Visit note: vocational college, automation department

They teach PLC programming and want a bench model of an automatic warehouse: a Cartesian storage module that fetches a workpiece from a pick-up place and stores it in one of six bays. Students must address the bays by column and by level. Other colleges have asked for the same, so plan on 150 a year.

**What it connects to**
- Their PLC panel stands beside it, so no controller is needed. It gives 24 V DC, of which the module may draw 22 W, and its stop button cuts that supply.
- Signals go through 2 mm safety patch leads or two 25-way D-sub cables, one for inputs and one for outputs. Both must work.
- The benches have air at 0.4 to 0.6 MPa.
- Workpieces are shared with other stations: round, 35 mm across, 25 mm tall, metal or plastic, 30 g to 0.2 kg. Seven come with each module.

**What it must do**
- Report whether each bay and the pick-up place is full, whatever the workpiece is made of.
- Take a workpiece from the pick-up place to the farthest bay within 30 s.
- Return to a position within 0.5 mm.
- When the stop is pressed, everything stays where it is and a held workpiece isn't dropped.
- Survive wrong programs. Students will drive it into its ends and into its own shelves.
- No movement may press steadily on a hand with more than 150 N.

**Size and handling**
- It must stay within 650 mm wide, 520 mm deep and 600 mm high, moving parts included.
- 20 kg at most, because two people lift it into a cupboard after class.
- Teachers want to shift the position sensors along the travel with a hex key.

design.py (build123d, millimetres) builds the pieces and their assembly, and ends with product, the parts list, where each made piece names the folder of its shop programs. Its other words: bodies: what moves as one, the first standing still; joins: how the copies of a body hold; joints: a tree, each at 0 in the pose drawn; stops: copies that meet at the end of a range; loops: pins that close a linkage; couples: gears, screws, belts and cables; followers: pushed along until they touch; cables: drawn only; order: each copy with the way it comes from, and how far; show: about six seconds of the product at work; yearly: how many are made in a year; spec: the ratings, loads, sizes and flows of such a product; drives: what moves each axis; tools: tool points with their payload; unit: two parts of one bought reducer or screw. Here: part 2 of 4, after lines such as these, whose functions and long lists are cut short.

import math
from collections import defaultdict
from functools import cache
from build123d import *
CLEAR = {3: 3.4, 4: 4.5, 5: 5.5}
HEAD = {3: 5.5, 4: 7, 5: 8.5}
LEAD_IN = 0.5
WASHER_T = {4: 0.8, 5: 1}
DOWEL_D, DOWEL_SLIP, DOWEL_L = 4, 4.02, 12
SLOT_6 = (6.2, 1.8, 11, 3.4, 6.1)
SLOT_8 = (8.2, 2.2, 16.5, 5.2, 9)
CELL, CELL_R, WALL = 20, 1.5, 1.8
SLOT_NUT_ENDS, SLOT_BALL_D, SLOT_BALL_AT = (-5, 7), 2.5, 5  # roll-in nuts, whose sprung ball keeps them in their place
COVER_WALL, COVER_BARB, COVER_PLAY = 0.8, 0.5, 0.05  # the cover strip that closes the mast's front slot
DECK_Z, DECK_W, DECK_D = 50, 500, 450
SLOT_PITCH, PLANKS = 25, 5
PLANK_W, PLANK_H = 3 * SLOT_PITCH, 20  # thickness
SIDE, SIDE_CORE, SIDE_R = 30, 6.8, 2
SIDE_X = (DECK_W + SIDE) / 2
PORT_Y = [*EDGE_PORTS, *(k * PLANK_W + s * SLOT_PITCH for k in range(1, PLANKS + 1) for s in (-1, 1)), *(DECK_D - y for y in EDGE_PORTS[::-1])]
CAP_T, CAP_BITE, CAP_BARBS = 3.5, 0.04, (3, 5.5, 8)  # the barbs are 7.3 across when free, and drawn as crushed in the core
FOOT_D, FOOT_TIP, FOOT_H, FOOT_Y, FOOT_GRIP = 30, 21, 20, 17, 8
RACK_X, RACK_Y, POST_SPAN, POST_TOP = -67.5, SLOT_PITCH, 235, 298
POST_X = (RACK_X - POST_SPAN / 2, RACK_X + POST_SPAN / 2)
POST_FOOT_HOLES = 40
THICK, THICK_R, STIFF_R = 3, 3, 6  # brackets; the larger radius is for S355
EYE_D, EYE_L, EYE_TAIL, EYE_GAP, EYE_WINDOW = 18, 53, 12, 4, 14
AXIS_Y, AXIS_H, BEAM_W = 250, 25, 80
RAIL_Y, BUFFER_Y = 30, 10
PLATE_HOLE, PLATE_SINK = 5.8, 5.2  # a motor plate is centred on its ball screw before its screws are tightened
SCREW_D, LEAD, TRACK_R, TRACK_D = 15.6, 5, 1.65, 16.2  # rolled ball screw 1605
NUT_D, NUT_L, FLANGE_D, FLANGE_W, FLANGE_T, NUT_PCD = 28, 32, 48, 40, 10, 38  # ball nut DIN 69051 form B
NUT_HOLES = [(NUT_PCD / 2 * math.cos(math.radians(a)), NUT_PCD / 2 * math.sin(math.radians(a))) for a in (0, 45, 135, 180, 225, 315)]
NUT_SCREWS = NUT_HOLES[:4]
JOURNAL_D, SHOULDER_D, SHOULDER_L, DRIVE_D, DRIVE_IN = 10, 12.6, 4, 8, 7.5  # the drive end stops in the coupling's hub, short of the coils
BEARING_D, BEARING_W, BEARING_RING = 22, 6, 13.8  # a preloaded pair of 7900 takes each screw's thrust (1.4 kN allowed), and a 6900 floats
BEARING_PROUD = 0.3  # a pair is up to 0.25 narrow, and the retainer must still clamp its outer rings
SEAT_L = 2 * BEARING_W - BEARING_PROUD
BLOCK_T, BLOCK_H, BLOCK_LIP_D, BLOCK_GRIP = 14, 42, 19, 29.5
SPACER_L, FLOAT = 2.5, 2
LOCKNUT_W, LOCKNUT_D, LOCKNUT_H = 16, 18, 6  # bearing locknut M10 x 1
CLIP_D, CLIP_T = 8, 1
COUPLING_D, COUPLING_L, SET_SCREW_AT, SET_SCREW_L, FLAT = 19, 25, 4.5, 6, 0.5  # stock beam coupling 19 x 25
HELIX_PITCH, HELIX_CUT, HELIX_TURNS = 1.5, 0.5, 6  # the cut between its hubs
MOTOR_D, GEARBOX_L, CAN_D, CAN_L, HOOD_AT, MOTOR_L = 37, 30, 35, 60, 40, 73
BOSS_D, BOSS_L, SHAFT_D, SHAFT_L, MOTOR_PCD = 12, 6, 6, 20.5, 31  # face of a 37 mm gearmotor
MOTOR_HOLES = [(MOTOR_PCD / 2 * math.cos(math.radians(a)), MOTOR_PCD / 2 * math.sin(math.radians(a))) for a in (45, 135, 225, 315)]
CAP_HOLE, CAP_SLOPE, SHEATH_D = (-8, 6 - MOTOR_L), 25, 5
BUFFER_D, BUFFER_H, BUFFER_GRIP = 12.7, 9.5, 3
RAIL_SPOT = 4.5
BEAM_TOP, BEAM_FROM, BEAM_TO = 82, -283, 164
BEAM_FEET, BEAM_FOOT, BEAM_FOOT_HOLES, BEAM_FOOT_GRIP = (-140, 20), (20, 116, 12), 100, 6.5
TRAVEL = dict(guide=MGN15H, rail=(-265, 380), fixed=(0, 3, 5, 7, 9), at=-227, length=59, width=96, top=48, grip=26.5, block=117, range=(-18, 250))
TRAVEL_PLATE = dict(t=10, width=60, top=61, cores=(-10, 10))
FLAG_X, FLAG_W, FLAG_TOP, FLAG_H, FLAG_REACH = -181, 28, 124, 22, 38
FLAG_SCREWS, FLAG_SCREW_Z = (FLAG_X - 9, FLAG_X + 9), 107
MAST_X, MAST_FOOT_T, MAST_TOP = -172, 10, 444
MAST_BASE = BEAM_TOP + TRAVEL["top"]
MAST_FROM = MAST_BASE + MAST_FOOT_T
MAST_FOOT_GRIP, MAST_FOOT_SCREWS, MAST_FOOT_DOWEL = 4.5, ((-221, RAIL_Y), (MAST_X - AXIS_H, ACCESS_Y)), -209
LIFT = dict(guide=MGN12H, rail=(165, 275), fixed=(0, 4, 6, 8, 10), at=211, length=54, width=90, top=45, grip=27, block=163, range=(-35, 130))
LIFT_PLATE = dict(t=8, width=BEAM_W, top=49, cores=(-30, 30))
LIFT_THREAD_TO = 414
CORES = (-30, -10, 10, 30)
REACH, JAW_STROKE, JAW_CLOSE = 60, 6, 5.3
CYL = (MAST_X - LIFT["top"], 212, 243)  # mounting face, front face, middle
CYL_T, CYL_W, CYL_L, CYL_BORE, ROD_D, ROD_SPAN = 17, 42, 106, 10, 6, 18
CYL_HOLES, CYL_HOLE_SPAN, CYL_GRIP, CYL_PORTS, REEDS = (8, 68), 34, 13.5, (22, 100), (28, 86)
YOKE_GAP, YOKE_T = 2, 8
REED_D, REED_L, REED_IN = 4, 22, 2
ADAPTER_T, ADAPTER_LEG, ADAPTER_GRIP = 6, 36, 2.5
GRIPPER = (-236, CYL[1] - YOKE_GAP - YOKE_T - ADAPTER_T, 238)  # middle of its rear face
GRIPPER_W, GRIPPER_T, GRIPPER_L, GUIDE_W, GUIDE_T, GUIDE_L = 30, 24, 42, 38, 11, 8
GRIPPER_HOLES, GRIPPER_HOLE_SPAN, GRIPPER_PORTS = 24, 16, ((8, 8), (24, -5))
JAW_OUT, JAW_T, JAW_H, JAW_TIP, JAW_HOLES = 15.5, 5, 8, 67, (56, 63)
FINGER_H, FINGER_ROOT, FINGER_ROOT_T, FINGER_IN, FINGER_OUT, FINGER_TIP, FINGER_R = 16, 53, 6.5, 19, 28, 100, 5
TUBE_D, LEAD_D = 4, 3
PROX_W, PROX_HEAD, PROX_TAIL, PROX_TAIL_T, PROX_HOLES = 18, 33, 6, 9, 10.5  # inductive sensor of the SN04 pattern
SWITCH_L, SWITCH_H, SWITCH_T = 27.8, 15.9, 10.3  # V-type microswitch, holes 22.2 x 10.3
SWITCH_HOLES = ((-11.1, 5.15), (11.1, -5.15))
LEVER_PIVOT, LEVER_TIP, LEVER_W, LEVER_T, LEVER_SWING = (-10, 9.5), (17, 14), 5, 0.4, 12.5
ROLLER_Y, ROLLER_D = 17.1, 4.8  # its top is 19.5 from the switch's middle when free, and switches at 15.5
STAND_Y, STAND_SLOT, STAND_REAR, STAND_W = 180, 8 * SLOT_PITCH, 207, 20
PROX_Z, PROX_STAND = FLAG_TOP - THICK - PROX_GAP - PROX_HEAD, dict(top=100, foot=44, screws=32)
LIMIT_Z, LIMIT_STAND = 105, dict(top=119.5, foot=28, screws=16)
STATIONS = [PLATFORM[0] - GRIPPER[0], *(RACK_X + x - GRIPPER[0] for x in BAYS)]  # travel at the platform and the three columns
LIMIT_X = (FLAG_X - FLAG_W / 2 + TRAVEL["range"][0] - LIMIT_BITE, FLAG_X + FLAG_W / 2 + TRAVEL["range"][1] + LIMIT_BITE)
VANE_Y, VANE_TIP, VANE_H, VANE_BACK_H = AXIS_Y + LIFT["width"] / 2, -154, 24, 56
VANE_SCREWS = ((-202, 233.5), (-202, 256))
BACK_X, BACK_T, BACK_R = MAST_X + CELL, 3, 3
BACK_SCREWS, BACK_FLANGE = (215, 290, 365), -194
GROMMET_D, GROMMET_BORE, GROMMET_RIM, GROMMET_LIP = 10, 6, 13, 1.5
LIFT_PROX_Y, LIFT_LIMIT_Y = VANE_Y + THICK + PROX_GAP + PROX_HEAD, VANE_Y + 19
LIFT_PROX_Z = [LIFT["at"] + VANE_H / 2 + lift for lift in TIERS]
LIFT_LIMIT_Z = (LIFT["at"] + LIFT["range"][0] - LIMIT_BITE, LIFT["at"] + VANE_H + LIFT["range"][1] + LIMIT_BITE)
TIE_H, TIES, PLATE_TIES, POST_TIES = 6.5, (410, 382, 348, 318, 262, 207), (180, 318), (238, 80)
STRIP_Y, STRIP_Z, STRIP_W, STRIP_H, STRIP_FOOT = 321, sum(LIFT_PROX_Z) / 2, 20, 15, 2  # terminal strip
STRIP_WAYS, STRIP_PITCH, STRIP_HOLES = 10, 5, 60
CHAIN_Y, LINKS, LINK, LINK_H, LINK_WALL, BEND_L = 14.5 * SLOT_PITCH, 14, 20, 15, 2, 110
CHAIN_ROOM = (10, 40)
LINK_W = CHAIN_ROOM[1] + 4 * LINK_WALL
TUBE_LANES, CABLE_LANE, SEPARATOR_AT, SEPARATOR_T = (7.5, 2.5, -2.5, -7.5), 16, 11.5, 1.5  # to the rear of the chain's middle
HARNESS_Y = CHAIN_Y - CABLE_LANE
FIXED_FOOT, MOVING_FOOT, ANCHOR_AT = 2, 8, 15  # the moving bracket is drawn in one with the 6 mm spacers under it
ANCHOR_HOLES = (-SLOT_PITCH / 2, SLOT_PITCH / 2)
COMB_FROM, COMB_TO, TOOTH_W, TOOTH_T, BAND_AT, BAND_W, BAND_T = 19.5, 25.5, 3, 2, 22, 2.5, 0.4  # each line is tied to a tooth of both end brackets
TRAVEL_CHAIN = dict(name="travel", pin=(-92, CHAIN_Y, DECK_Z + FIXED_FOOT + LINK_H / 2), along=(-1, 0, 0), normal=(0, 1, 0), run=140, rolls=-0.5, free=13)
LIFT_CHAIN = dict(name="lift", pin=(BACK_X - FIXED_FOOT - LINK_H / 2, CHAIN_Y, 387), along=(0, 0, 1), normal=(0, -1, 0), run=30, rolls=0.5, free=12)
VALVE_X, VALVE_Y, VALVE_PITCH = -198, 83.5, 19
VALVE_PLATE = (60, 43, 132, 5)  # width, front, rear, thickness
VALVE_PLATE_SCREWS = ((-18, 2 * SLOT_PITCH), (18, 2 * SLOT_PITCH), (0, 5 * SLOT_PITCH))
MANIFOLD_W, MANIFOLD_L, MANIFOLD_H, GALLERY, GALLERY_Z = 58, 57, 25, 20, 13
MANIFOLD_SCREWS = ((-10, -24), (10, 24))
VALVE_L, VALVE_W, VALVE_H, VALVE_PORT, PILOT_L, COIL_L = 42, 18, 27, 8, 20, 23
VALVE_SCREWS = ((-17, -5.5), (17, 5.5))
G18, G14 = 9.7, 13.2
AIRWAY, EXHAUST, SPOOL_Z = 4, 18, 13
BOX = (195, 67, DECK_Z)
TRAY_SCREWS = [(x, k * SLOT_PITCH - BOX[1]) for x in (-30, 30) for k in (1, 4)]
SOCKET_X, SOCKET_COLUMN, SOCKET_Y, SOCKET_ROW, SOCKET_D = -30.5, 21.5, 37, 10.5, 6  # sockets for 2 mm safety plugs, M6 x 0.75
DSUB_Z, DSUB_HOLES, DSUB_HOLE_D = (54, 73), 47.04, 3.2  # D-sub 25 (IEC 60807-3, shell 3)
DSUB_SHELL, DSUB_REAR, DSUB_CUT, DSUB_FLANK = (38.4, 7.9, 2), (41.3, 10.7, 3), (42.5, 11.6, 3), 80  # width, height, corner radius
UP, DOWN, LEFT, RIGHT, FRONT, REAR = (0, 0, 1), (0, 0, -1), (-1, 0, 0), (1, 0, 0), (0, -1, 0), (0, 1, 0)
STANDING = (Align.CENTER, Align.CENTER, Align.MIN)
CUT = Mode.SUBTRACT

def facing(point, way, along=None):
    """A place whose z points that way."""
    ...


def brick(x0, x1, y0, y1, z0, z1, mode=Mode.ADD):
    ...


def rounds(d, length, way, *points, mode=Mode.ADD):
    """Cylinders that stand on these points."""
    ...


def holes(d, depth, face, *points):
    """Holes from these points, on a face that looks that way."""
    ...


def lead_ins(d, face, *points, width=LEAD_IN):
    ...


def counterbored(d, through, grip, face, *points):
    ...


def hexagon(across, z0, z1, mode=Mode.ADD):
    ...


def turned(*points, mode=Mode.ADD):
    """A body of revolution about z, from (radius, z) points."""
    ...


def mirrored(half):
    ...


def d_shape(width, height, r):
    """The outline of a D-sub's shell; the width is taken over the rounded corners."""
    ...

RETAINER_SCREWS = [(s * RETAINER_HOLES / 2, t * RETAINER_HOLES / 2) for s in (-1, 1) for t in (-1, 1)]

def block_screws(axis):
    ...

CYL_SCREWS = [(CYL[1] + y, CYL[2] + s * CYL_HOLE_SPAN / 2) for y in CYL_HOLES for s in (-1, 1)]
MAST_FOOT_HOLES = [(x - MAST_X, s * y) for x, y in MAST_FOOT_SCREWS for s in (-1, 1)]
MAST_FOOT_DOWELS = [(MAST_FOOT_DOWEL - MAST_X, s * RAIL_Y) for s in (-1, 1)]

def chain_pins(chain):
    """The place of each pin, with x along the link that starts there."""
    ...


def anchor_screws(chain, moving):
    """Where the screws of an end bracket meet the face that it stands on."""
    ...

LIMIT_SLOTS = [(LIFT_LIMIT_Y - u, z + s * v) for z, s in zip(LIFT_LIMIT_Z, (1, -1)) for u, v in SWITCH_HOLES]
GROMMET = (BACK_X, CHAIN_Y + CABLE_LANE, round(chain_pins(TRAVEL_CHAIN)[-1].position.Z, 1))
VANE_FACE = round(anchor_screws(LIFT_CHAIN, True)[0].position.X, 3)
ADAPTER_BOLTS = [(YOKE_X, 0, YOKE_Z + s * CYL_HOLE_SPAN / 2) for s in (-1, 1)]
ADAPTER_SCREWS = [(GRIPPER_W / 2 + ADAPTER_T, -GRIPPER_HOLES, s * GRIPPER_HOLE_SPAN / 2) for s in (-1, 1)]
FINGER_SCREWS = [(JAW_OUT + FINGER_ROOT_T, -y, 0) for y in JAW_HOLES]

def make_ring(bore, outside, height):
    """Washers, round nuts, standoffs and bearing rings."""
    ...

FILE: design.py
@cache
def make_slot_nut(d, slot=SLOT_6):
    """Origin: the profile's face; x runs along the slot. The ball is drawn pressed in; it stands out 1.3 further when free, and so also presses in the deck's deeper slots"""
    mouth, lip, wide, side, deep = slot
    with BuildPart() as nut:
        with BuildSketch(Plane.YZ.offset(SLOT_NUT_ENDS[0])):
            Polygon(*mirrored([(wide / 2 - deep + side + 0.3, 0.8 - deep), (wide / 2 - 0.5, -side), (wide / 2 - 0.5, -lip), (mouth / 2 - 0.15, -lip), (mouth / 2 - 0.15, -0.8)]), align=None)
        extrude(amount=SLOT_NUT_ENDS[1] - SLOT_NUT_ENDS[0], dir=RIGHT)
        with Locations((SLOT_BALL_AT, 0, SLOT_BALL_D / 2 - deep)):
            Sphere(SLOT_BALL_D / 2)
        holes(d, deep, UP, (0, 0, 0))
    return nut.part


def make_slot_cover():
    """Flush with the profile's face at z = 0, with barbs under the lips and legs on the slot's floor; x runs along the slot."""
    half, lip, floor = SLOT_6[0] / 2 - COVER_PLAY, SLOT_6[1], COVER_PLAY - SLOT_6[4]
    with BuildPart() as cover:
        with BuildSketch(Plane.YZ):
            Polygon(*mirrored([(half - COVER_WALL, -COVER_WALL), (half - COVER_WALL, floor), (half - COVER_BARB / 2, floor), (half + COVER_BARB, -lip), (half, -lip), (half, 0)]), align=None)
        extrude(amount=MAST_TOP - MAST_FROM, dir=RIGHT)
    return cover.part


def make_shaft_clip():
    with BuildPart() as clip:
        add(make_ring(CLIP_D, 16, CLIP_T))
        brick(0, 8, -3.3, 3.3, 0, CLIP_T, CUT)
    return clip.part


@cache
def make_end_cap():
    with BuildPart() as cap:
        with BuildSketch():
            RectangleRounded(SIDE, SIDE, SIDE_R)
        extrude(amount=CAP_T)
        chamfer(cap.edges().group_by(Axis.Z)[-1], LEAD_IN)
        root, crest = SIDE_CORE / 2 - 0.4, SIDE_CORE / 2 + CAP_BITE
        turned((0, 0), (root, 0), *(p for z in CAP_BARBS for p in ((root, 2 - z), (crest, 2 - z), (crest, 1.2 - z), (root, -z))), (0, -CAP_BARBS[-1]))
    return cap.part


@cache
def make_foot():
    with BuildPart() as foot:
        turned((0, 0), (0, -FOOT_H), (FOOT_TIP / 2, -FOOT_H), (FOOT_D / 2, -4), (FOOT_D / 2, 0))
        fillet(foot.edges().filter_by(GeomType.CIRCLE).sort_by(Axis.Z)[:2], 2)
        holes(CLEAR[5], FOOT_H, DOWN, (0, 0, -FOOT_H))
        holes(11, FOOT_H - FOOT_GRIP, DOWN, (0, 0, -FOOT_H))
    return foot.part


@cache
def make_buffer():
    with BuildPart() as buffer:
        add(make_ring(CLEAR[5], BUFFER_D, BUFFER_H))
        holes(HEAD[5] + 0.2, BUFFER_H - BUFFER_GRIP, UP, (0, 0, BUFFER_H))
    return buffer.part


def make_grommet():
    bore, seat, rim = GROMMET_BORE / 2, GROMMET_D / 2, GROMMET_RIM / 2
    with BuildPart() as grommet:
        turned((bore, -GROMMET_LIP), (seat, -GROMMET_LIP), (rim, 0), (seat, 0), (seat, BACK_T), (rim, BACK_T), (rim, BACK_T + GROMMET_LIP), (bore, BACK_T + GROMMET_LIP))
    return grommet.part


# ---------------------------------------------------------------- bought: motion

FIT = 0.02  # taken off shafts that slide into reamed holes
TRAVEL_COUPLING, LIFT_COUPLING = (end - 0.5 - COUPLING_L for end in (BEAM_TO, MAST_TOP))
FLOATING_BLOCK = BEAM_FROM + BLOCK_T
CLIP_AT = FLOATING_BLOCK - FLOAT - BEARING_W - 0.1 - CLIP_T
STACK = SEAT_L + SPACER_L


def ball_track(start, end):
    """The rolled thread, along z."""
    with BuildPart() as groove:
        with BuildLine() as path:
            Helix(LEAD, LEAD, TRACK_D / 2)
        with BuildSketch(Plane.XZ):
            with Locations((TRACK_D / 2, 0)):
                Circle(TRACK_R)
        sweep(path=path.line, is_frenet=True)
    with BuildPart() as thread:
        with Locations((0, 0, start)):
            Cylinder(SCREW_D / 2, end - start, align=STANDING, rotation=(0, 0, 37))
        with Locations(*((0, 0, start + 1 + k * LEAD) for k in range(-1, int((end - start) / LEAD) + 1))):
            add(groove.part, mode=CUT)
    return thread.part


def drive_end(start, coupling):
    end = coupling + DRIVE_IN
    turned((0, start), (DRIVE_D / 2 - FIT / 2, start), (DRIVE_D / 2 - FIT / 2, end - LEAD_IN), (DRIVE_D / 2 - LEAD_IN, end), (0, end))
    brick(-DRIVE_D, DRIVE_D, -DRIVE_D, FLAT - DRIVE_D / 2, coupling + 1, end, CUT)


def fixed_end(block, way):
    """Shoulder, journal and locknut thread, from the face of the bearing block."""
    shoulder, end = block - way * BEARING_PROUD, block + way * (STACK + LOCKNUT_H + 0.5)
    turned((0, block - way * SHOULDER_L), (SHOULDER_D / 2, block - way * SHOULDER_L), (SHOULDER_D / 2, shoulder), (JOURNAL_D / 2, shoulder),
           (JOURNAL_D / 2, end - way * LEAD_IN), (JOURNAL_D / 2 - LEAD_IN, end), (0, end))
    return end


def make_travel_screw():
    """Along z, which is the travel axis's x."""
    seat, r = FLOATING_BLOCK - FLOAT, JOURNAL_D / 2
    with BuildPart() as screw:
        add(ball_track(seat + SHOULDER_L, TRAVEL["block"] - SHOULDER_L))
        drive_end(fixed_end(TRAVEL["block"], 1), TRAVEL_COUPLING)
        turned((0, seat + SHOULDER_L), (0, CLIP_AT - 2), (r - LEAD_IN, CLIP_AT - 2), (r, CLIP_AT - 2 + LEAD_IN), (r, CLIP_AT - 0.05), (CLIP_D / 2, CLIP_AT - 0.05),
               (CLIP_D / 2, CLIP_AT + CLIP_T), (r, CLIP_AT + CLIP_T), (r, seat), (SHOULDER_D / 2, seat), (SHOULDER_D / 2, seat + SHOULDER_L))
    return screw.part


def make_lift_screw():
    with BuildPart() as screw:
        add(ball_track(LIFT["block"] + SHOULDER_L, LIFT_THREAD_TO))
        fixed_end(LIFT["block"], -1)
        drive_end(LIFT_THREAD_TO, LIFT_COUPLING)
    return screw.part


SET_SCREWS = [(z, way, d) for z, d in ((SET_SCREW_AT, DRIVE_D), (COUPLING_L - SET_SCREW_AT, SHAFT_D)) for way in (FRONT, LEFT)]


@cache
def make_coupling():
    """The ball screw enters at z = 0, the motor from above; the front set screws bear on the flats.
    The coils between the hubs touch neither shaft, and give to an offset, a tilt and end play."""
    with BuildPart() as cut:
        with BuildLine() as path:
            Helix(HELIX_PITCH, HELIX_PITCH, COUPLING_D / 2)
        with BuildSketch(Plane.XZ):
            with Locations((SHAFT_D / 2, 0)):
                Rectangle(COUPLING_D / 2, HELIX_CUT, align=(Align.MIN, Align.CENTER))
        sweep(path=path.line, is_frenet=True)
    with BuildPart() as coupling:
        Cylinder(COUPLING_D / 2, COUPLING_L, align=STANDING)
        chamfer(coupling.edges().filter_by(GeomType.CIRCLE), LEAD_IN)
        holes(SHAFT_D, COUPLING_L, DOWN, (0, 0, 0))
        holes(DRIVE_D, COUPLING_L - DRIVE_IN, DOWN, (0, 0, 0))
        lead_ins(DRIVE_D, DOWN, (0, 0, 0))
        lead_ins(SHAFT_D, UP, (0, 0, COUPLING_L))
        for z, way, _ in SET_SCREWS:
            rounds(4, COUPLING_D, way, (0, 0, z), mode=CUT)
        with Locations(*(Pos(0, 0, COUPLING_L / 2 + (k - HELIX_TURNS / 2) * HELIX_PITCH) * Rot(0, 0, 45) for k in range(HELIX_TURNS))):
            add(cut.part, mode=CUT)
    return coupling.part


@cache
def make_ball_nut():
    with BuildPart() as nut:
        with BuildSketch():
            Circle(FLANGE_D / 2)
            Rectangle(FLANGE_D + 1, FLANGE_W, mode=Mode.INTERSECT)
            with Locations(*NUT_HOLES):
                Circle(CLEAR[5] / 2, mode=CUT)
        extrude(amount=FLANGE_T)
        turned((0, 0), (0, -NUT_L), (NUT_D / 2 - LEAD_IN, -NUT_L), (NUT_D / 2 - FIT, LEAD_IN - NUT_L), (NUT_D / 2 - FIT, 0))
        Hole(SCREW_D / 2 + 0.15)
    return nut.part


def rail_holes(axis):
    length, pitch = axis["rail"][1], axis["guide"]["pitch"]
    count = math.ceil(length / pitch)
    return [length / 2 + (k - (count - 1) / 2) * pitch for k in range(count)]


def rail_outline(g, play=0.0):
    w, h = g["w"] / 2 + play, g["h"] + play
    return mirrored([(w, 0), (w, h - 3.6), (w - 1, h - 2.6), (w, h - 1.6), (w, h - 0.4), (w - 0.4, h)])


def make_guide_rail(axis):
    g = axis["guide"]
    with BuildPart() as rail:
        with BuildSketch(Plane.YZ):
            Polygon(*rail_outline(g), align=None)
        extrude(amount=axis["rail"][1])
        holes(3.5, g["h"], UP, *((x, 0, g["h"]) for x in rail_holes(axis)))
        holes(6, RAIL_SPOT, UP, *((x, 0, g["h"]) for x in rail_holes(axis)))
    return rail.part


def block_taps(g):
    return [(g["block_l"] / 2 + a * g["along"] / 2, b * g["across"] / 2, g["block_h"]) for a in (-1, 1) for b in (-1, 1)]


def make_guide_block(g):
    with BuildPart() as block:
        with BuildSketch(Plane.YZ):
            with Locations((0, g["block_h"] * 5 / 8)):
                Rectangle(g["block_w"], g["block_h"] * 3 / 4)
            Polygon(*rail_outline(g, 0.05), align=None, mode=CUT)
        extrude(amount=g["block_l"])
        holes(3, g["tap"], UP, *block_taps(g))
    return block.part


@cache
def make_gearmotor():
    """Its face is at z = 0, and the shaft points up."""
    with BuildPart() as motor:
        turned((0, -CAN_L), (CAN_D / 2, -CAN_L), (CAN_D / 2, -GEARBOX_L), (MOTOR_D / 2 - 0.5, -GEARBOX_L), (MOTOR_D / 2, 0.5 - GEARBOX_L), (MOTOR_D / 2, -0.5),
               (MOTOR_D / 2 - 0.5, 0), (BOSS_D / 2 - FIT, 0), (BOSS_D / 2 - FIT, BOSS_L), (0, BOSS_L))
        holes(SHAFT_D + 0.04, BOSS_L + 10, UP, (0, 0, BOSS_L))
        holes(3, 5.5, UP, *((x, y, 0) for x, y in MOTOR_HOLES))
    return motor.part


@cache
def make_motor_shaft():
    with BuildPart() as shaft:
        rounds(SHAFT_D - FIT, SHAFT_L + 9.9, UP, (0, 0, -9.9))
        chamfer(shaft.edges().sort_by(Axis.Z)[-1], 0.4)
        brick(-SHAFT_D, SHAFT_D, FLAT - SHAFT_D / 2, -SHAFT_D, BOSS_L + 2, SHAFT_L, CUT)
    return shaft.part


@cache
def make_encoder():
    """Hall board and magnet wheel under the motor's cap"""
    with BuildPart() as encoder:
        rounds(32, 1.6, DOWN, (0, 0, -CAN_L))
        rounds(14, 3, DOWN, (7, 0, -CAN_L - 1.6))
        brick(-14, -9, -7, 7, -CAN_L - 1.6, -CAN_L - 3.6)
    return encoder.part


@cache
def make_motor_cap():
    with BuildPart() as cap:
        rounds(MOTOR_D + 1, MOTOR_L - HOOD_AT, DOWN, (0, 0, -HOOD_AT))
        fillet(cap.edges().sort_by(Axis.Z)[0], 10)
        with BuildPart(mode=CUT) as room:
            rounds(CAN_D, MOTOR_L - HOOD_AT - 1.5, DOWN, (0, 0, -HOOD_AT))
            fillet(room.edges().sort_by(Axis.Z)[0], 8.5)
        rounds(SHEATH_D + 0.4, 26, (math.cos(math.radians(CAP_SLOPE)), 0, -math.sin(math.radians(CAP_SLOPE))), (CAP_HOLE[0], 0, CAP_HOLE[1]), mode=CUT)
    return cap.part


def link_plates(part, outer):
    """Side plates round a pin at the origin: the outer pair has the holes, the inner pair the studs."""
    inside, way = LINK_W / 2 - LINK_WALL, -1 if outer else 1
    for side in (-1, 1):
        with BuildSketch(Plane.XY.offset(side * (inside if outer else inside - 0.2))) as plate:
            Circle(LINK_H / 2)
            with Locations((way * LINK / 4, 0)):
                Rectangle(LINK / 2, LINK_H)
            if outer:
                Circle(2.1, mode=CUT)
        extrude(plate.sketch, side * (LINK_WALL if outer else 0.2 - LINK_WALL))
        if not outer:
            rounds(4, LINK_WALL, (0, 0, side), (0, 0, side * (inside - 0.2)))
    middle, (high, clear) = way * LINK / 2, (size / 2 for size in CHAIN_ROOM)
    brick(middle, middle - way * 2.3, -LINK_H / 2, LINK_H / 2, -LINK_W / 2, LINK_W / 2)
    brick(middle, way * 3, -LINK_H / 2, LINK_H / 2, 0.2 - clear, clear - 0.2)
    brick(middle, 0, -high, high, -clear, clear, CUT)
    for z in (-SEPARATOR_AT, SEPARATOR_AT):
        brick(middle, way * LINK / 4, -high, high, z - SEPARATOR_T / 2, z + SEPARATOR_T / 2)


@cache
def half_link(outer):
    with BuildPart() as half:
        link_plates(half, outer)
    return half.part


@cache
def make_chain_link():
    with BuildPart() as link:
        add(half_link(False))
        with Locations((LINK, 0, 0)):
            add(half_link(True))
    return link.part


def end_bracket(way, foot):
    """Half a link, its foot, and a comb for the ties; the moving end lies toward +x and +y."""
    seat, tooth, half = LINK_H / 2, SHEATH_D / 2, CHAIN_ROOM[1] / 2
    with BuildPart() as end:
        add(half_link(way < 0))
        brick(way * 8, way * (COMB_FROM + TOOTH_T), way * seat, way * (seat + foot), -half, half)
        brick(way * COMB_FROM, way * (COMB_FROM + TOOTH_T), way * tooth, way * seat, -half, half)
        for z in (-CABLE_LANE, *TUBE_LANES, CABLE_LANE):
            brick(way * COMB_FROM, way * COMB_TO, way * tooth, way * (tooth + TOOTH_T), z - TOOTH_W / 2, z + TOOTH_W / 2)
        holes(CLEAR[3], foot, (0, -way, 0), *((way * ANCHOR_AT, way * seat, z) for z in ANCHOR_HOLES))
    return end.part


@cache
def make_chain_fixed_end():
    return end_bracket(-1, FIXED_FOOT)


@cache
def make_chain_moving_end():
    return end_bracket(1, MOVING_FOOT)


@cache
def make_comb_tie(d):
    """Round a line that runs along x, and round the tooth on its +y side; its head is left off"""
    with BuildPart() as tie:
        with BuildSketch(Plane.YZ):
            for grow, mode in ((BAND_T, Mode.ADD), (0, CUT)):
                Circle(d / 2 + 0.05 + grow, mode=mode)
                Rectangle(SHEATH_D / 2 + TOOTH_T + grow, TOOTH_W + 2 * grow, align=(Align.MIN, Align.CENTER), mode=mode)
        extrude(amount=BAND_W, dir=RIGHT)
    return tie.part


# ---------------------------------------------------------------- bought: pneumatics

PORT_L = 4
ROD_AXES = [(-CYL_T / 2, s * ROD_SPAN / 2) for s in (-1, 1)]
PISTON_AT, PISTON_L = CYL_L - 22, 14


def make_cylinder_body():
    """Origin: middle of the front edge of its mounting face."""
    with BuildPart() as body:
        brick(-CYL_T, 0, 0, CYL_L, -CYL_W / 2, CYL_W / 2)
        chamfer(body.edges().filter_by(Axis.Y), 0.8)
        rounds(ROD_D + 0.06, PISTON_AT, REAR, *((x, 0, z) for x, z in ROD_AXES), mode=CUT)
        rounds(CYL_BORE, REACH + PISTON_L, REAR, *((x, PISTON_AT - REACH, z) for x, z in ROD_AXES), mode=CUT)
        counterbored(3, CYL_T, CYL_GRIP, LEFT, *((-CYL_T, y - CYL[1], z - CYL[2]) for y, z in CYL_SCREWS))
        holes(5, PORT_L, UP, *((-CYL_T / 2, y, CYL_W / 2) for y in CYL_PORTS))
        holes(1.5, (CYL_W + ROD_SPAN) / 2, UP, *((-CYL_T / 2, y, CYL_W / 2) for y in CYL_PORTS))
        rounds(CYL_BORE - 2, 4, REAR, *((x, y - 2, z) for x, z in ROD_AXES for y in CYL_PORTS), mode=CUT)
        brick(-CYL_T, 1 - CYL_T, 0, CYL_L, -1.5, 1.5, CUT)
        rounds(REED_D, CYL_L, REAR, (REED_IN - CYL_T, 0, 0), mode=CUT)
    return body.part


def make_cylinder_yoke():
    with BuildPart() as yoke:
        brick(0.5 - CYL_T, -0.5, -YOKE_GAP - YOKE_T, -YOKE_GAP, 0.5 - CYL_W / 2, CYL_W / 2 - 0.5)
        rounds(ROD_D, YOKE_GAP + PISTON_AT, REAR, *((x, -YOKE_GAP, z) for x, z in ROD_AXES))
        rounds(CYL_BORE - 0.1, PISTON_L, REAR, *((x, PISTON_AT, z) for x, z in ROD_AXES))
        holes(3, YOKE_T, FRONT, *((-CYL_T / 2, -YOKE_GAP - YOKE_T, s * CYL_HOLE_SPAN / 2) for s in (-1, 1)))
    return yoke.part


@cache
def make_reed_switch():
    with BuildPart() as switch:
        rounds(REED_D, REED_L, REAR, (REED_IN, -REED_L / 2, 0))
        brick(-1.5, REED_IN, -REED_L / 2, REED_L / 2, -1.4, 1.4)
        rounds(2.5, 0.6, LEFT, (-1.5, 3 - REED_L / 2, 0))
    return switch.part


def make_gripper_body():
    end = -GRIPPER_L - GUIDE_L
    with BuildPart() as body:
        brick(-GRIPPER_W / 2, GRIPPER_W / 2, -GRIPPER_L, 0, -GRIPPER_T / 2, GRIPPER_T / 2)
        chamfer(body.edges().filter_by(Axis.Y), 0.8)
        brick(-GUIDE_W / 2, GUIDE_W / 2, end, -GRIPPER_L, -GUIDE_T / 2, GUIDE_T / 2)
        brick(-GUIDE_W / 2, GUIDE_W / 2, end, -GRIPPER_L - 2, -JAW_H / 2 - 0.05, JAW_H / 2 + 0.05, CUT)
        brick(-13, 13, -GRIPPER_L - 2, 2 - GRIPPER_L, -JAW_H / 2 - 0.05, JAW_H / 2 + 0.05, CUT)
        holes(4, 5, RIGHT, *((GRIPPER_W / 2, y, z) for _, y, z in ADAPTER_SCREWS))
        holes(5, PORT_L, LEFT, *((-GRIPPER_W / 2, -y, z) for y, z in GRIPPER_PORTS))
        for side in (-1, 1):
            brick(side * 5, side * 8, -GRIPPER_L + 6, 0, GRIPPER_T / 2 - 2.5, GRIPPER_T / 2, CUT)
    return body.part


@cache
def make_gripper_jaw():
    with BuildPart() as jaw:
        brick(JAW_STROKE + 1, GUIDE_W / 2 - 1, -FINGER_ROOT + 0.5, -GRIPPER_L - 2.05, -JAW_H / 2, JAW_H / 2)
        brick(JAW_OUT - JAW_T, JAW_OUT, -JAW_TIP, -GRIPPER_L - 3, -JAW_H / 2, JAW_H / 2)
        brick(JAW_STROKE - 12, 12, -GRIPPER_L - 2, 1.9 - GRIPPER_L, 0.05, JAW_H / 2)
        brick(JAW_STROKE + 3, 12, -GRIPPER_L - 3, -GRIPPER_L, 0.05, JAW_H / 2)
        holes(3, JAW_T, RIGHT, *((JAW_OUT, -y, 0) for y in JAW_HOLES))
    return jaw.part


BANJO_Z, BANJO_L = 8, 17

@cache
def make_throttle():
    """The stem and needle of a meter-out speed controller, M5."""
    with BuildPart() as stem:
        turned((0, -3.5), (2.5, -3.5), (2.5, 0), (3, 0), (3, 13), (4, 13), (4, 15.5), (1.5, 15.5), (1.5, 16.5), (3.3, 16.5), (3.3, 18), (1.3, 18), (1.3, 20.5), (3, 20.5), (3, 24), (0, 24))
        hexagon(8, 0, 3)
        holes(2, 3.5 + BANJO_Z, DOWN, (0, 0, -3.5))
    return stem.part


@cache
def make_throttle_elbow():
    with BuildPart() as elbow:
        rounds(10, 10, UP, (0, 0, 3))
        rounds(9, BANJO_L, RIGHT, (0, 0, BANJO_Z))
        rounds(6, 10, UP, (0, 0, 3), mode=CUT)
        holes(TUBE_D + 0.1, BANJO_L, RIGHT, (BANJO_L, 0, BANJO_Z))
    return elbow.part


def make_elbow_fitting():
    with BuildPart() as elbow:
        rounds(5, 3.5, DOWN, (0, 0, 0))
        hexagon(8, 0, 3)
        rounds(8, 9, UP, (0, 0, 3))
        rounds(8.6, BANJO_L - 3, RIGHT, (0, 0, BANJO_Z - 0.5))
        holes(2, 3.5 + BANJO_Z, DOWN, (0, 0, -3.5))
        holes(TUBE_D + 0.1, BANJO_L - 2, RIGHT, (BANJO_L - 3, 0, BANJO_Z - 0.5))
    return elbow.part


FITTING_H = 13


@cache
def make_push_fitting(thread, across, tube):
    with BuildPart() as fitting:
        rounds(thread, 5, DOWN, (0, 0, 0))
        hexagon(across, 0, 8)
        rounds(tube + 5, FITTING_H, UP, (0, 0, 0))
        holes(tube + 0.1, FITTING_H + 5, UP, (0, 0, FITTING_H))
    return fitting.part


@cache
def make_silencer():
    with BuildPart() as silencer:
        turned((0, -6), (G14 / 2, -6), (G14 / 2, 4), (6.5, 6), (4, 8), (0, 8.5))
        hexagon(15, 0, 4.5)
    return silencer.part


@cache
def make_port_plug():
    with BuildPart() as plug:
        rounds(G14, 6, DOWN, (0, 0, 0))
        hexagon(15, 0, 4.5)
    return plug.part


STATION_Y = (-VALVE_PITCH / 2, VALVE_PITCH / 2)
MANIFOLD_TAPS = [(x, s + y, MANIFOLD_H) for s in STATION_Y for x, y in VALVE_SCREWS]


def make_manifold():
    with BuildPart() as manifold:
        Box(MANIFOLD_W, MANIFOLD_L, MANIFOLD_H, align=STANDING)
        chamfer(manifold.edges().filter_by(Axis.Y).group_by(Axis.Z)[-1], 4)
        holes(6, MANIFOLD_L, FRONT, *((k * GALLERY, -MANIFOLD_L / 2, GALLERY_Z) for k in (-1, 0, 1)))
        for face in (FRONT, REAR):
            holes(G14, 8, face, *((k * GALLERY, face[1] * MANIFOLD_L / 2, GALLERY_Z) for k in (-1, 0, 1)))
        holes(CLEAR[4], MANIFOLD_H, UP, *((x, y, MANIFOLD_H) for x, y in MANIFOLD_SCREWS))
        holes(3, 9, UP, *MANIFOLD_TAPS)
        holes(AIRWAY, MANIFOLD_H - GALLERY_Z, UP, *((k * EXHAUST, y, MANIFOLD_H) for k in (-1, 0, 1) for y in STATION_Y))
    return manifold.part


@cache
def make_valve_body(fed):
    """The supply reaches the left (-1) or the right (1) port, and the other exhausts."""
    with BuildPart() as body:
        Box(VALVE_L, VALVE_W, VALVE_H, align=STANDING)
        holes(AIRWAY, SPOOL_Z + 1, DOWN, *((k * EXHAUST, 0, 0) for k in (-1, 0, 1)))
        holes(AIRWAY, VALVE_H - SPOOL_Z + 1, UP, *((s * VALVE_PORT, 0, VALVE_H) for s in (-1, 1)))
        rounds(AIRWAY + 1, VALVE_PORT, (fed, 0, 0), (0, 0, SPOOL_Z), mode=CUT)
        rounds(AIRWAY + 1, EXHAUST - VALVE_PORT, (fed, 0, 0), (-fed * EXHAUST, 0, SPOOL_Z), mode=CUT)
        holes(G18, 7, UP, *((s * VALVE_PORT, 0, VALVE_H) for s in (-1, 1)))
        holes(CLEAR[3], VALVE_H, UP, *((x, y, VALVE_H) for x, y in VALVE_SCREWS))
        holes(3.3, VALVE_W, FRONT, *((s * 7, -VALVE_W / 2, 4) for s in (-1, 1)))
    return body.part


COIL_X = -VALVE_L / 2 - PILOT_L - COIL_L / 2
PLUG_TOP = 53


@cache
def make_valve_solenoid(coils):
    """Pilot block, its coils one above the other, and their plug."""
    w, high = VALVE_W / 2, (VALVE_H - 1) / coils
    with BuildPart() as solenoid:
        brick(-VALVE_L / 2 - PILOT_L, -VALVE_L / 2, -w, w, 0, VALVE_H)
        for k in range(coils):
            brick(COIL_X - COIL_L / 2, COIL_X + COIL_L / 2, 0.5 - w, w - 0.5, 2 + k * (high + 1), 2 + (k + 1) * high)
        brick(COIL_X - COIL_L / 2 + 1, COIL_X + COIL_L / 2 - 4, 1 - w, w - 1, VALVE_H + 1, PLUG_TOP)
        chamfer(solenoid.edges().group_by(Axis.Z)[-1], 1.2)
        rounds(11, 14, RIGHT, (COIL_X + 6, 0, PLUG_TOP - 12))
        holes(LEAD_D + 0.4, 10, RIGHT, (COIL_X + 20, 0, PLUG_TOP - 12))
        rounds(5, 1.5, UP, (-VALVE_L / 2 - PILOT_L / 2, 0, VALVE_H))
    return solenoid.part


@cache
def make_valve_end_cap():
    with BuildPart() as cap:
        brick(VALVE_L / 2, VALVE_L / 2 + 9, -VALVE_W / 2, VALVE_W / 2, 0, VALVE_H)
        chamfer(cap.edges().group_by(Axis.X)[-1], 1)
    return cap.part


# ---------------------------------------------------------------- bought: electrics

@cache
def make_position_sensor():
    """Lies on z = 0 with its holes on the x axis, and senses at its +y end."""
    w = PROX_W / 2
    with BuildPart() as sensor:
        with BuildSketch():
            Polygon(*mirrored([(w - 4, -PROX_TAIL), (w, -2), (w, PROX_HEAD)]), align=None)
        extrude(amount=PROX_TAIL_T)
        brick(-w, w, PROX_TAIL + 1, PROX_HEAD, 0, PROX_W)
        chamfer(sensor.edges().group_by(Axis.Y)[-1], 0.8)
        holes(3.2, PROX_TAIL_T, UP, *((s * PROX_HOLES / 2, 0, PROX_TAIL_T) for s in (-1, 1)))
        holes(LEAD_D + 0.2, 4, FRONT, (0, -PROX_TAIL, PROX_TAIL_T / 2))
    return sensor.part


@cache
def make_microswitch():
    """Origin: its middle; the lever lies on its +y side."""
    with BuildPart() as switch:
        with BuildSketch():
            RectangleRounded(SWITCH_L, SWITCH_H, 2.8)
            with Locations(*SWITCH_HOLES):
                Circle(1.6, mode=CUT)
        extrude(amount=SWITCH_T / 2, both=True)
        brick(LEVER_PIVOT[0] - 1.5, LEVER_PIVOT[0] + 1.5, SWITCH_H / 2 - 0.5, LEVER_PIVOT[1] + 1.5, -4.5, 4.5)
        brick(LEVER_PIVOT[0] - 1.5, LEVER_PIVOT[0] + 1.5, SWITCH_H / 2, LEVER_PIVOT[1] + 1.5, -LEVER_W / 2 - 0.1, LEVER_W / 2 + 0.1, CUT)
        rounds(1.7, 9, UP, (*LEVER_PIVOT, -4.5), mode=CUT)
        for x in (-7, 0, 7):
            brick(x - 0.4, x + 0.4, -SWITCH_H / 2 - 4, -SWITCH_H / 2, -2.4, 2.4)
    return switch.part


@cache
def make_switch_lever():
    (x0, y0), (x1, y1) = LEVER_PIVOT, LEVER_TIP
    with BuildPart() as lever:
        with BuildSketch():
            Polygon((x0, y0 - LEVER_T / 2), (x1, y1 - LEVER_T), (x1, y1), (x0, y0 + LEVER_T / 2), align=None)
        extrude(amount=LEVER_W / 2, both=True)
        rounds(1.6, 8.6, UP, (x0, y0, -4.3))
        for side in (-1, 1):
            brick(x1 - 2, x1, y1 - LEVER_T, ROLLER_Y + 1, side * LEVER_W / 2, side * (LEVER_W / 2 - LEVER_T))
        rounds(ROLLER_D, LEVER_W - LEVER_T, UP, (x1, ROLLER_Y, (LEVER_T - LEVER_W) / 2))
    return lever.part


def make_workpiece_sensor():
    """Its lens is at z = 0, looking up."""
    with BuildPart() as sensor:
        rounds(EYE_D, EYE_L, DOWN, (0, 0, 0))
        chamfer(sensor.edges().filter_by(GeomType.CIRCLE), 0.6)
        holes(EYE_WINDOW, 0.8, UP, (0, 0, 0))
    return sensor.part


def make_sensor_tail():
    with BuildPart() as tail:
        turned((0, -EYE_L), (0, -EYE_L - EYE_TAIL), (7.3, -EYE_L - EYE_TAIL), (8.3, 1 - EYE_L - EYE_TAIL), (8.3, -EYE_L))
        holes(TUBE_D + 0.2, 5, DOWN, (0, 0, -EYE_L - EYE_TAIL))
    return tail.part


@cache
def make_cable_tie():
    """A tie round the sheath, on its adhesive mount at z = 0; the cable runs along x."""
    with BuildPart() as tie:
        brick(-6, 6, -6, 6, 0, 1.5)
        brick(-2, 2, -3, 3, 1.5, TIE_H - SHEATH_D / 2)
        rounds(SHEATH_D + 2.4, 3.6, RIGHT, (-1.8, 0, TIE_H))
        rounds(SHEATH_D + 0.4, 4, RIGHT, (-2, 0, TIE_H), mode=CUT)
    return tie.part


def make_terminal_strip():
    """Lies on z = 0, with its ways along x; the leads enter from +y."""
    ways = [(k - (STRIP_WAYS - 1) / 2) * STRIP_PITCH for k in range(STRIP_WAYS)]
    with BuildPart() as strip:
        Box(STRIP_WAYS * STRIP_PITCH + 2, STRIP_W, STRIP_H, align=STANDING)
        chamfer(strip.edges().filter_by(Axis.X).group_by(Axis.Z)[-1], 2)
        Box(STRIP_HOLES + 7, STRIP_W / 2, STRIP_FOOT, align=STANDING)
        holes(3.2, STRIP_FOOT, UP, *((s * STRIP_HOLES / 2, 0, STRIP_FOOT) for s in (-1, 1)))
        holes(3.4, 3, REAR, *((x, STRIP_W / 2, TIE_H) for x in ways))
        holes(3, 3, UP, *((x, s * STRIP_W / 5, STRIP_H) for x in ways for s in (-1, 1)))
    return strip.part


SOCKET_L = 22


@cache
def make_socket():
    with BuildPart() as socket:
        turned((0, -SOCKET_L), (0.8, -SOCKET_L), (0.8, -16), (2.5, -16), (2.5, -9), (SOCKET_D / 2, -9), (SOCKET_D / 2, 0), (4.7, 0), (4.7, 2), (4.2, 2.5),
               (2.4, 2.5), (2.4, -6), (1.7, -6), (1.7, 2), (1, 2), (1, -12), (0, -12))
    return socket.part


DSUB_BACK = 8


@cache
def make_d_sub(pins):
    """The inputs have a socket and the outputs a plug with pins, so that their cables can't be swapped."""
    contacts = [((k - 12) * 1.385, 1.42 if k % 2 else -1.42, 7) for k in range(25)]
    with BuildPart() as connector:
        with BuildSketch():
            RectangleRounded(53, 12.5, 1)
            with GridLocations(DSUB_HOLES, 0, 2, 1):
                Circle(DSUB_HOLE_D / 2, mode=CUT)
        extrude(amount=1)
        extrude(d_shape(*DSUB_REAR), DSUB_BACK, dir=DOWN)
        if pins:
            extrude(d_shape(*(size + 1.4 for size in DSUB_SHELL)) - d_shape(*(size + 0.5 for size in DSUB_SHELL)), 7, dir=UP)
            rounds(1, 6, DOWN, *contacts)
        else:
            extrude(d_shape(*DSUB_SHELL), 7, dir=UP)
            holes(1.1, 5, UP, *contacts)
    return connector.part


@cache
def make_jack_screw():
    with BuildPart() as screw:
        rounds(3, 5, DOWN, (0, 0, 0))
        hexagon(4.8, 0, 5)
        holes(2.8, 4, UP, (0, 0, 5))
    return screw.part


GLAND_L = 20


@cache
def make_gland(d, bore):
    """Its two halves close round a cable that already has its plug; they are drawn in one"""
    length, r = GLAND_L, d / 2 + 1
    with BuildPart() as gland:
        turned((0, -8), (d / 2, -8), (d / 2, 5.5), (r, 5.5), (r, length - 6), (r - 0.5, length - 4.5), (d / 2, length), (0, length))
        hexagon(d + 4, 0, 3.5)
        holes(bore, length + 8, UP, (0, 0, length))
    return gland.part


# ---------------------------------------------------------------- where the copies are

spots, bodies = defaultdict(list), defaultdict(list, frame=[])


def put(piece, body, *places):
    """Notes copies of a piece on a body, and gives their names."""
    names = [f"{piece}-{len(spots[piece]) + k + 1}" for k in range(len(places))]
    spots[piece] += places
    bodies[body] += names
    return names


def on_deck(points):
    return [Pos(x, y, DECK_Z) for x, y in points]


def above(places, height):
    return [p * Pos(0, 0, height) for p in places]


def slot_nuts(d, body, places):
    return put(f"Slot nut M{d}", body, *places)


def cap_screws(d, length, body, places):
    return put(f"Cap screw M{d}x{length}", body, *places)


def button_screws(length, body, places):
    return put(f"Button screw M3x{length}", body, *places)


def microswitches(body, places, lever_bodies=None, length=14):
    """Switches with their levers and screws; the screws' heads are on the side that each place's second item names."""
    units = [put("Microswitch", body, p) + put("Switch lever", lever, p) for (p, _), lever in zip(places, lever_bodies or [body] * len(places))]
    return units, cap_screws(3, length, body, [p * facing((u, v, side * SWITCH_T / 2), (0, 0, side)) for p, side in places for u, v in SWITCH_HOLES])


def position_sensors(body, places):
    return put("Position sensor", body, *places), cap_screws(3, 12, body, [p * Pos(s * PROX_HOLES / 2, 0, PROX_TAIL_T) for p in places for s in (-1, 1)])


# Base
side_rails = put("Side rail", "frame", Pos(-SIDE_X, 0, DECK_Z - SIDE / 2) * Rot(0, 0, 90), Pos(SIDE_X, DECK_D, DECK_Z - SIDE / 2) * Rot(0, 0, -90))
edge_rails = put("Edge rail", "frame", Pos(-DECK_W / 2, 0, DECK_Z), Pos(DECK_W / 2, DECK_D, DECK_Z) * Rot(0, 0, 180))
planks = put("Deck plank", "frame", *on_deck((-DECK_W / 2, k * PLANK_W) for k in range(1, PLANKS + 1)))
deck_screws = [cap_screws(5, 30, "frame", [facing((way[0] * (SIDE_X + SIDE / 2 - SLOT_8[4]), y, DECK_Z - SIDE / 2), way) for y in PORT_Y]) for way in (LEFT, RIGHT)]
FEET = [(s * SIDE_X, y, DECK_Z - SIDE) for s in (-1, 1) for y in (FOOT_Y, DECK_D - FOOT_Y)]
feet = put("Foot", "frame", *(Pos(p) for p in FEET))
foot_nuts = put("Wide slot nut M5", "frame", *(facing(p, DOWN, REAR) for p in FEET))
foot_screws = cap_screws(5, 16, "frame", above([facing(p, DOWN) for p in FEET], FOOT_GRIP))
caps = [put("End cap", "frame", *(facing((s * SIDE_X, y, DECK_Z - SIDE / 2), way) for s in (-1, 1))) for y, way in ((0, FRONT), (DECK_D, REAR))]

# What is screwed to the deck
POST_SEATS = on_deck((x + s * POST_FOOT_HOLES / 2, RACK_Y) for x in POST_X for s in (-1, 1))
BEAM_SEATS = on_deck((x, AXIS_Y + s * BEAM_FOOT_HOLES / 2) for x in BEAM_FEET for s in (-1, 1))
PROX_X = [FLAG_X + travel for travel in STATIONS]
STAND_SEATS = on_deck((x + s * size["screws"] / 2, STAND_SLOT) for row, size in ((PROX_X, PROX_STAND), (LIMIT_X, LIMIT_STAND)) for x in row for s in (-1, 1))
VALVE_SEATS = on_deck((VALVE_X + x, y) for x, y in VALVE_PLATE_SCREWS)
BOX_SEATS = on_deck((BOX[0] + x, BOX[1] + y) for x, y in TRAY_SCREWS)
CHAIN_SEATS = on_deck((p.position.X, p.position.Y) for p in anchor_screws(TRAVEL_CHAIN, False))
deck_nuts = slot_nuts(5, "frame", POST_SEATS + BEAM_SEATS) + slot_nuts(4, "frame", STAND_SEATS + VALVE_SEATS + BOX_SEATS) + slot_nuts(3, "frame", CHAIN_SEATS)

# Screw axes
TRAVEL_FRAME, LIFT_FRAME = Pos(0, AXIS_Y, BEAM_TOP), facing((MAST_X, AXIS_Y, 0), LEFT, UP)


def on_screw(frame, x, along=DOWN):
    return frame * facing((x, 0, AXIS_H), RIGHT, along)


def bearing_block(frame, body):
    seats = [frame * Pos(BLOCK_T / 2, s * RAIL_Y, 0) for s in (-1, 1)]
    return dict(block=put("Bearing block", body, frame), nuts=slot_nuts(5, body, seats), screws=cap_screws(5, 35, body, above(seats, BLOCK_GRIP)))


def bearing(kind, place, body, rotor):
    return put(f"{kind} inner ring", rotor, place) + put(f"{kind} outer ring", body, place)


def screw_axis(name, axis, frame, body, slider, way, end, plate, coupling):
    """Guides, carriage, ball screw, fixed bearing, coupling and motor of one axis."""
    title, rotor, g, (start, _), (low, high) = name.title(), f"{name} screw", axis["guide"], axis["rail"], axis["range"]
    face, block = axis["at"] + axis["length"], frame * Pos(axis["block"], 0, 0) * Rot(0, 0, 90 - 90 * way)
    rail_seats = [frame * Pos(start + rail_holes(axis)[k], s * RAIL_Y, 0) for s in (-1, 1) for k in axis["fixed"]]
    buffer_seats = [frame * Pos(x, s * BUFFER_Y, 0) for s in (1, -1) for x in (axis["at"] + low - BUFFER_D / 2, face + FLANGE_T + high + BUFFER_D / 2)]
    motor, hub, lid = frame * facing((end + plate["t"], 0, AXIS_H), LEFT, UP), on_screw(frame, coupling), frame * facing((end, 0, 0), RIGHT)
    set_screws = [put("Set screw M4x6", rotor, hub * facing((0, 0, z), out) * Pos(0, 0, d / 2 - FIT / 2 + SET_SCREW_L if out == LEFT else d / 2 - FLAT + SET_SCREW_L)) for z, out, d in SET_SCREWS]
    return dict(
        guides=[put(f"{title} rail", body, frame * Pos(start, s * RAIL_Y, 0)) + put(f"{title} guide block", slider, frame * Pos(axis["at"], s * RAIL_Y, 0)) for s in (-1, 1)],
        nuts=slot_nuts(3, body, rail_seats) + slot_nuts(5, body, buffer_seats),
        rail_screws=cap_screws(3, round(g["h"]), body, above(rail_seats, g["h"] - RAIL_SPOT)),
        buffers=put("Buffer", body, *buffer_seats),
        buffer_screws=cap_screws(5, 8, body, above(buffer_seats, BUFFER_GRIP)),
        screw=put(f"{title} ball screw", rotor, on_screw(frame, 0)) + put("Ball nut", slider, on_screw(frame, face, REAR)),
        carriage=put(f"{title} carriage", slider, frame * Pos(axis["at"], 0, 0)),
        nut_screws=cap_screws(5, 18, slider, [on_screw(frame, face + FLANGE_T, REAR) * Pos(y, z) for y, z in NUT_SCREWS]),
        carriage_screws=cap_screws(3, 30, slider, [frame * Pos(axis["at"] + x, y, g["block_h"] + axis["grip"]) for x, y in block_screws(axis)]),
        fixed=bearing_block(block, body),
        bearings=[bearing("Bearing", on_screw(block, SEAT_L - k * BEARING_W), body, rotor) for k in (1, 2)],
        retainer=put("Bearing retainer", body, on_screw(block, -BEARING_PROUD - THICK)),
        retainer_screws=cap_screws(3, 8, body, [block * facing((-BEARING_PROUD - THICK, y, AXIS_H + z), LEFT) for y, z in RETAINER_SCREWS]),
        spacer=put("Bearing spacer", rotor, on_screw(block, SEAT_L)),
        locknut=put("Locknut M10", rotor, on_screw(block, STACK)),
        coupling=put("Coupling", rotor, hub),
        set_screws=set_screws,
        plate=put(f"{title} motor plate", body, lid),
        plate_screws=cap_screws(5, 12, body, [lid * Pos(x, -CELL / 2, plate["t"] - PLATE_SINK) for x in plate["cores"]]),
        motor=put("Gearmotor", body, motor) + put("Motor shaft", rotor, motor) + put("Encoder", body, motor) + put("Motor cap", body, motor * Rot(0, 0, 180)),
        motor_screws=cap_screws(3, plate["t"] + 4, body, [motor * Pos(x, y, plate["t"]) for x, y in MOTOR_HOLES]))


beam = put("Beam", "frame", TRAVEL_FRAME * Pos(BEAM_FROM, 0, -CELL / 2))
beam_feet = put("Beam foot", "frame", *on_deck((x, AXIS_Y) for x in BEAM_FEET))
UNDER_BEAM = [TRAVEL_FRAME * facing((x, s * RAIL_Y, -CELL), DOWN) for x in BEAM_FEET for s in (-1, 1)]
beam_nuts, beam_foot_screws = slot_nuts(5, "frame", UNDER_BEAM), cap_screws(5, 12, "frame", above(UNDER_BEAM, BEAM_FOOT_GRIP))
beam_screws = cap_screws(5, 18, "frame", above(BEAM_SEATS, BEAM_FOOT[2]))
travel = screw_axis("travel", TRAVEL, TRAVEL_FRAME, "frame", "mast", 1, BEAM_TO, TRAVEL_PLATE, TRAVEL_COUPLING)
floating = bearing_block(TRAVEL_FRAME * Pos(FLOATING_BLOCK, 0, 0) * Rot(0, 0, 180), "frame")
floating_bearing = bearing("Floating", on_screw(TRAVEL_FRAME, FLOATING_BLOCK - FLOAT - BEARING_W), "frame", "travel screw")
clip = put("Shaft clip", "travel screw", on_screw(TRAVEL_FRAME, CLIP_AT))
FLAG_Y = AXIS_Y - TRAVEL["width"] / 2
flag = put("Travel flag", "mast", Pos(FLAG_X, FLAG_Y, FLAG_TOP))
flag_screws = cap_screws(3, 8, "mast", [facing((x, FLAG_Y - THICK, FLAG_SCREW_Z), FRONT) for x in FLAG_SCREWS])

MAST_FOOT = Pos(MAST_X, AXIS_Y, MAST_BASE)
mast, mast_foot = put("Mast", "mast", LIFT_FRAME * Pos(MAST_FROM, 0, -CELL / 2)), put("Mast foot", "mast", MAST_FOOT)
slot_cover = put("Slot cover", "mast", facing((MAST_X + CELL / 2, AXIS_Y - BEAM_W / 2, MAST_FROM), FRONT, UP))
mast_screws = cap_screws(5, 18, "mast", [MAST_FOOT * facing((CELL / 2, y, MAST_FOOT_T - MAST_FOOT_GRIP), DOWN) for y in CORES])
mast_foot_screws = cap_screws(5, 18, "mast", [MAST_FOOT * Pos(x, y, MAST_FOOT_T) for x, y in MAST_FOOT_HOLES])
dowels = put("Dowel 4x12", "mast", *(MAST_FOOT * Pos(x, y, -DOWEL_L / 2) for x, y in MAST_FOOT_DOWELS))
lift = screw_axis("lift", LIFT, LIFT_FRAME, "mast", "lift carriage", -1, MAST_TOP, LIFT_PLATE, LIFT_COUPLING)

# Sensors along the travel
stands = put("Sensor bracket", "frame", *on_deck((x, STAND_Y) for x in PROX_X)) + put("Limit bracket", "frame", *on_deck((x, STAND_Y) for x in LIMIT_X))
stand_screws = cap_screws(4, 8, "frame", above(STAND_SEATS, THICK))
travel_sensors, travel_sensor_screws = position_sensors("frame", [facing((x, STAND_Y, PROX_Z), FRONT) for x in PROX_X])
TRAVEL_LIMITS = [(facing((x, STAND_Y - SWITCH_T / 2, LIMIT_Z), way, UP), side) for x, way, side in zip(LIMIT_X, (REAR, FRONT), (-1, 1))]
travel_limits, travel_limit_screws = microswitches("frame", TRAVEL_LIMITS, ["left lever", "right lever"])

# Behind the mast
BACK_SEATS = [facing((BACK_X, AXIS_Y + RAIL_Y, z), RIGHT, UP) for z in BACK_SCREWS]
mast_plate = put("Mast plate", "mast", Pos(MAST_X, AXIS_Y, 0))
back_nuts, back_screws = slot_nuts(4, "mast", BACK_SEATS), cap_screws(4, 8, "mast", above(BACK_SEATS, BACK_T))
lift_sensors, lift_sensor_screws = position_sensors("mast", [facing((BACK_X, LIFT_PROX_Y, z), LEFT, DOWN) for z in LIFT_PROX_Z])
LIFT_LIMITS = [(facing((BACK_X - SWITCH_T / 2, LIFT_LIMIT_Y, z), way, FRONT), side) for z, way, side in zip(LIFT_LIMIT_Z, (LEFT, RIGHT), (1, -1))]
lift_limits, lift_limit_screws = microswitches("mast", LIFT_LIMITS, ["lower lever", "upper lever"], 20)
lift_limit_nuts = put("Nut M3", "mast", *(facing((BACK_X + BACK_T, y, z), RIGHT) for y, z in LIMIT_SLOTS))
mast_ties = put("Cable tie", "mast", *(facing((BACK_X, AXIS_Y, z), RIGHT, UP) for z in TIES))
plate_ties = put("Cable tie", "mast", *(facing((BACK_X, HARNESS_Y, z), LEFT, UP) for z in PLATE_TIES))
STRIP = facing((BACK_X, STRIP_Y, STRIP_Z), LEFT, UP)
strip = put("Terminal strip", "mast", STRIP)
strip_screws = button_screws(6, "mast", [STRIP * Pos(s * STRIP_HOLES / 2, 0, STRIP_FOOT) for s in (-1, 1)])
grommet = put("Grommet", "mast", facing(GROMMET, RIGHT))
vane = put("Lift flag", "lift carriage", Pos(VANE_FACE, VANE_Y, LIFT["at"]))
vane_screws = cap_screws(3, 8, "lift carriage", [facing((x, VANE_Y + THICK, z), REAR) for x, z in VANE_SCREWS])


def link_body(chain, k):
    return f"{chain['name']} chain link {k + 1}"


def energy_chain(chain, body, slider, length, cable_lanes):
    pins = chain_pins(chain)
    ties = [put(piece, owner, *(end * Pos(BAND_AT, 0, lane * chain["normal"][1]) for lane in lanes))
            for owner, end in ((body, pins[0] * Rot(0, 0, 180)), (slider, pins[-1])) for piece, lanes in (("Tube tie", TUBE_LANES), ("Lead tie", cable_lanes))]
    return dict(fixed=put("Chain fixed end", body, pins[0]), moving=put("Chain moving end", slider, pins[-1]), fixed_ties=ties[0] + ties[1], moving_ties=ties[2] + ties[3],
                links=[put("Chain link", link_body(chain, k), pins[k])[0] for k in range(LINKS)],
                fixed_screws=button_screws(length, body, above(anchor_screws(chain, False), FIXED_FOOT)),
                moving_screws=button_screws(12, slider, above(anchor_screws(chain, True), MOVING_FOOT)))


travel_chain = energy_chain(TRAVEL_CHAIN, "frame", "mast", 8, (-CABLE_LANE, CABLE_LANE))
lift_chain = energy_chain(LIFT_CHAIN, "mast", "lift carriage", 6, (-CABLE_LANE,))
COMB_TIES = [(tie, chain[end][0]) for chain in (travel_chain, lift_chain) for end in ("fixed", "moving") for tie in chain[f"{end}_ties"]]

# Head
CYLINDER, HAND = Pos(CYL), Pos(GRIPPER)
cylinder = put("Cylinder body", "lift carriage", CYLINDER) + put("Cylinder yoke", "head", CYLINDER)
reeds = put("Reed switch", "lift carriage", *(CYLINDER * Pos(-CYL_T, y, 0) for y in REEDS))
cylinder_screws = cap_screws(3, 20, "lift carriage", [facing((CYL[0] - CYL_GRIP, y, z), LEFT) for y, z in CYL_SCREWS])
adapter = put("Gripper bracket", "head", HAND)
adapter_bolts = cap_screws(3, 10, "head", [HAND * facing((x, ADAPTER_T - ADAPTER_GRIP, z), FRONT) for x, _, z in ADAPTER_BOLTS])
JAWS = {"left jaw": HAND * Rot(0, 180, 0), "right jaw": HAND}
gripper = put("Gripper body", "head", HAND) + [put(body.capitalize(), body, place)[0] for body, place in JAWS.items()]
gripper_screws = cap_screws(4, 10, "head", [HAND * facing(p, RIGHT) for p in ADAPTER_SCREWS])
fingers = [put("Finger", body, place) for body, place in JAWS.items()]
finger_screws = [cap_screws(3, 10, body, [place * facing(p, RIGHT) for p in FINGER_SCREWS]) for body, place in JAWS.items()]
REACH_PORTS = [CYLINDER * Pos(-CYL_T / 2, y, CYL_W / 2) * Rot(0, 0, 140) for y in CYL_PORTS]
GRIP_PORTS = [HAND * facing((-GRIPPER_W / 2, -y, z), LEFT, DOWN) for y, z in GRIPPER_PORTS]
throttles = [put("Throttle", body, p) + put("Throttle elbow", body, p) for body, p in (("lift carriage", REACH_PORTS[0]), ("lift carriage", REACH_PORTS[1]), ("head", GRIP_PORTS[0]))]
elbow = put("Elbow fitting", "head", GRIP_PORTS[1])

# Valves
MANIFOLD = Pos(VALVE_X, VALVE_Y, DECK_Z + VALVE_PLATE[3])
VALVES = [MANIFOLD * Pos(0, y, MANIFOLD_H) for y in STATION_Y]
VALVE_PORTS = [p * Pos(s * VALVE_PORT, 0, VALVE_H) for p in VALVES for s in (-1, 1)]
gallery = lambda k, way: MANIFOLD * facing((k * GALLERY, way[1] * MANIFOLD_L / 2, GALLERY_Z), way)
valve_plate, manifold = put("Valve plate", "frame", Pos(VALVE_X, VALVE_Y, DECK_Z)), put("Manifold", "frame", MANIFOLD)
valve_plate_screws = cap_screws(4, 10, "frame", above(VALVE_SEATS, VALVE_PLATE[3]))
MANIFOLD_SEATS = [MANIFOLD * Pos(x, y, MANIFOLD_H) for x, y in MANIFOLD_SCREWS]
manifold_washers, manifold_screws = put("Washer M4", "frame", *MANIFOLD_SEATS), cap_screws(4, 30, "frame", above(MANIFOLD_SEATS, WASHER_T[4]))
VALVE_PARTS = (("Valve body", "Valve solenoid", "Valve end cap"), ("Reach valve body", "Reach valve solenoid", "Reach valve end cap"))
valves = [[put(piece, "frame", p)[0] for piece in parts] for p, parts in zip(VALVES, VALVE_PARTS)]
valve_screws = cap_screws(3, 35, "frame", [p * Pos(x, y, VALVE_H) for p in VALVES for x, y in VALVE_SCREWS])
valve_fittings = put("Valve fitting", "frame", *VALVE_PORTS)
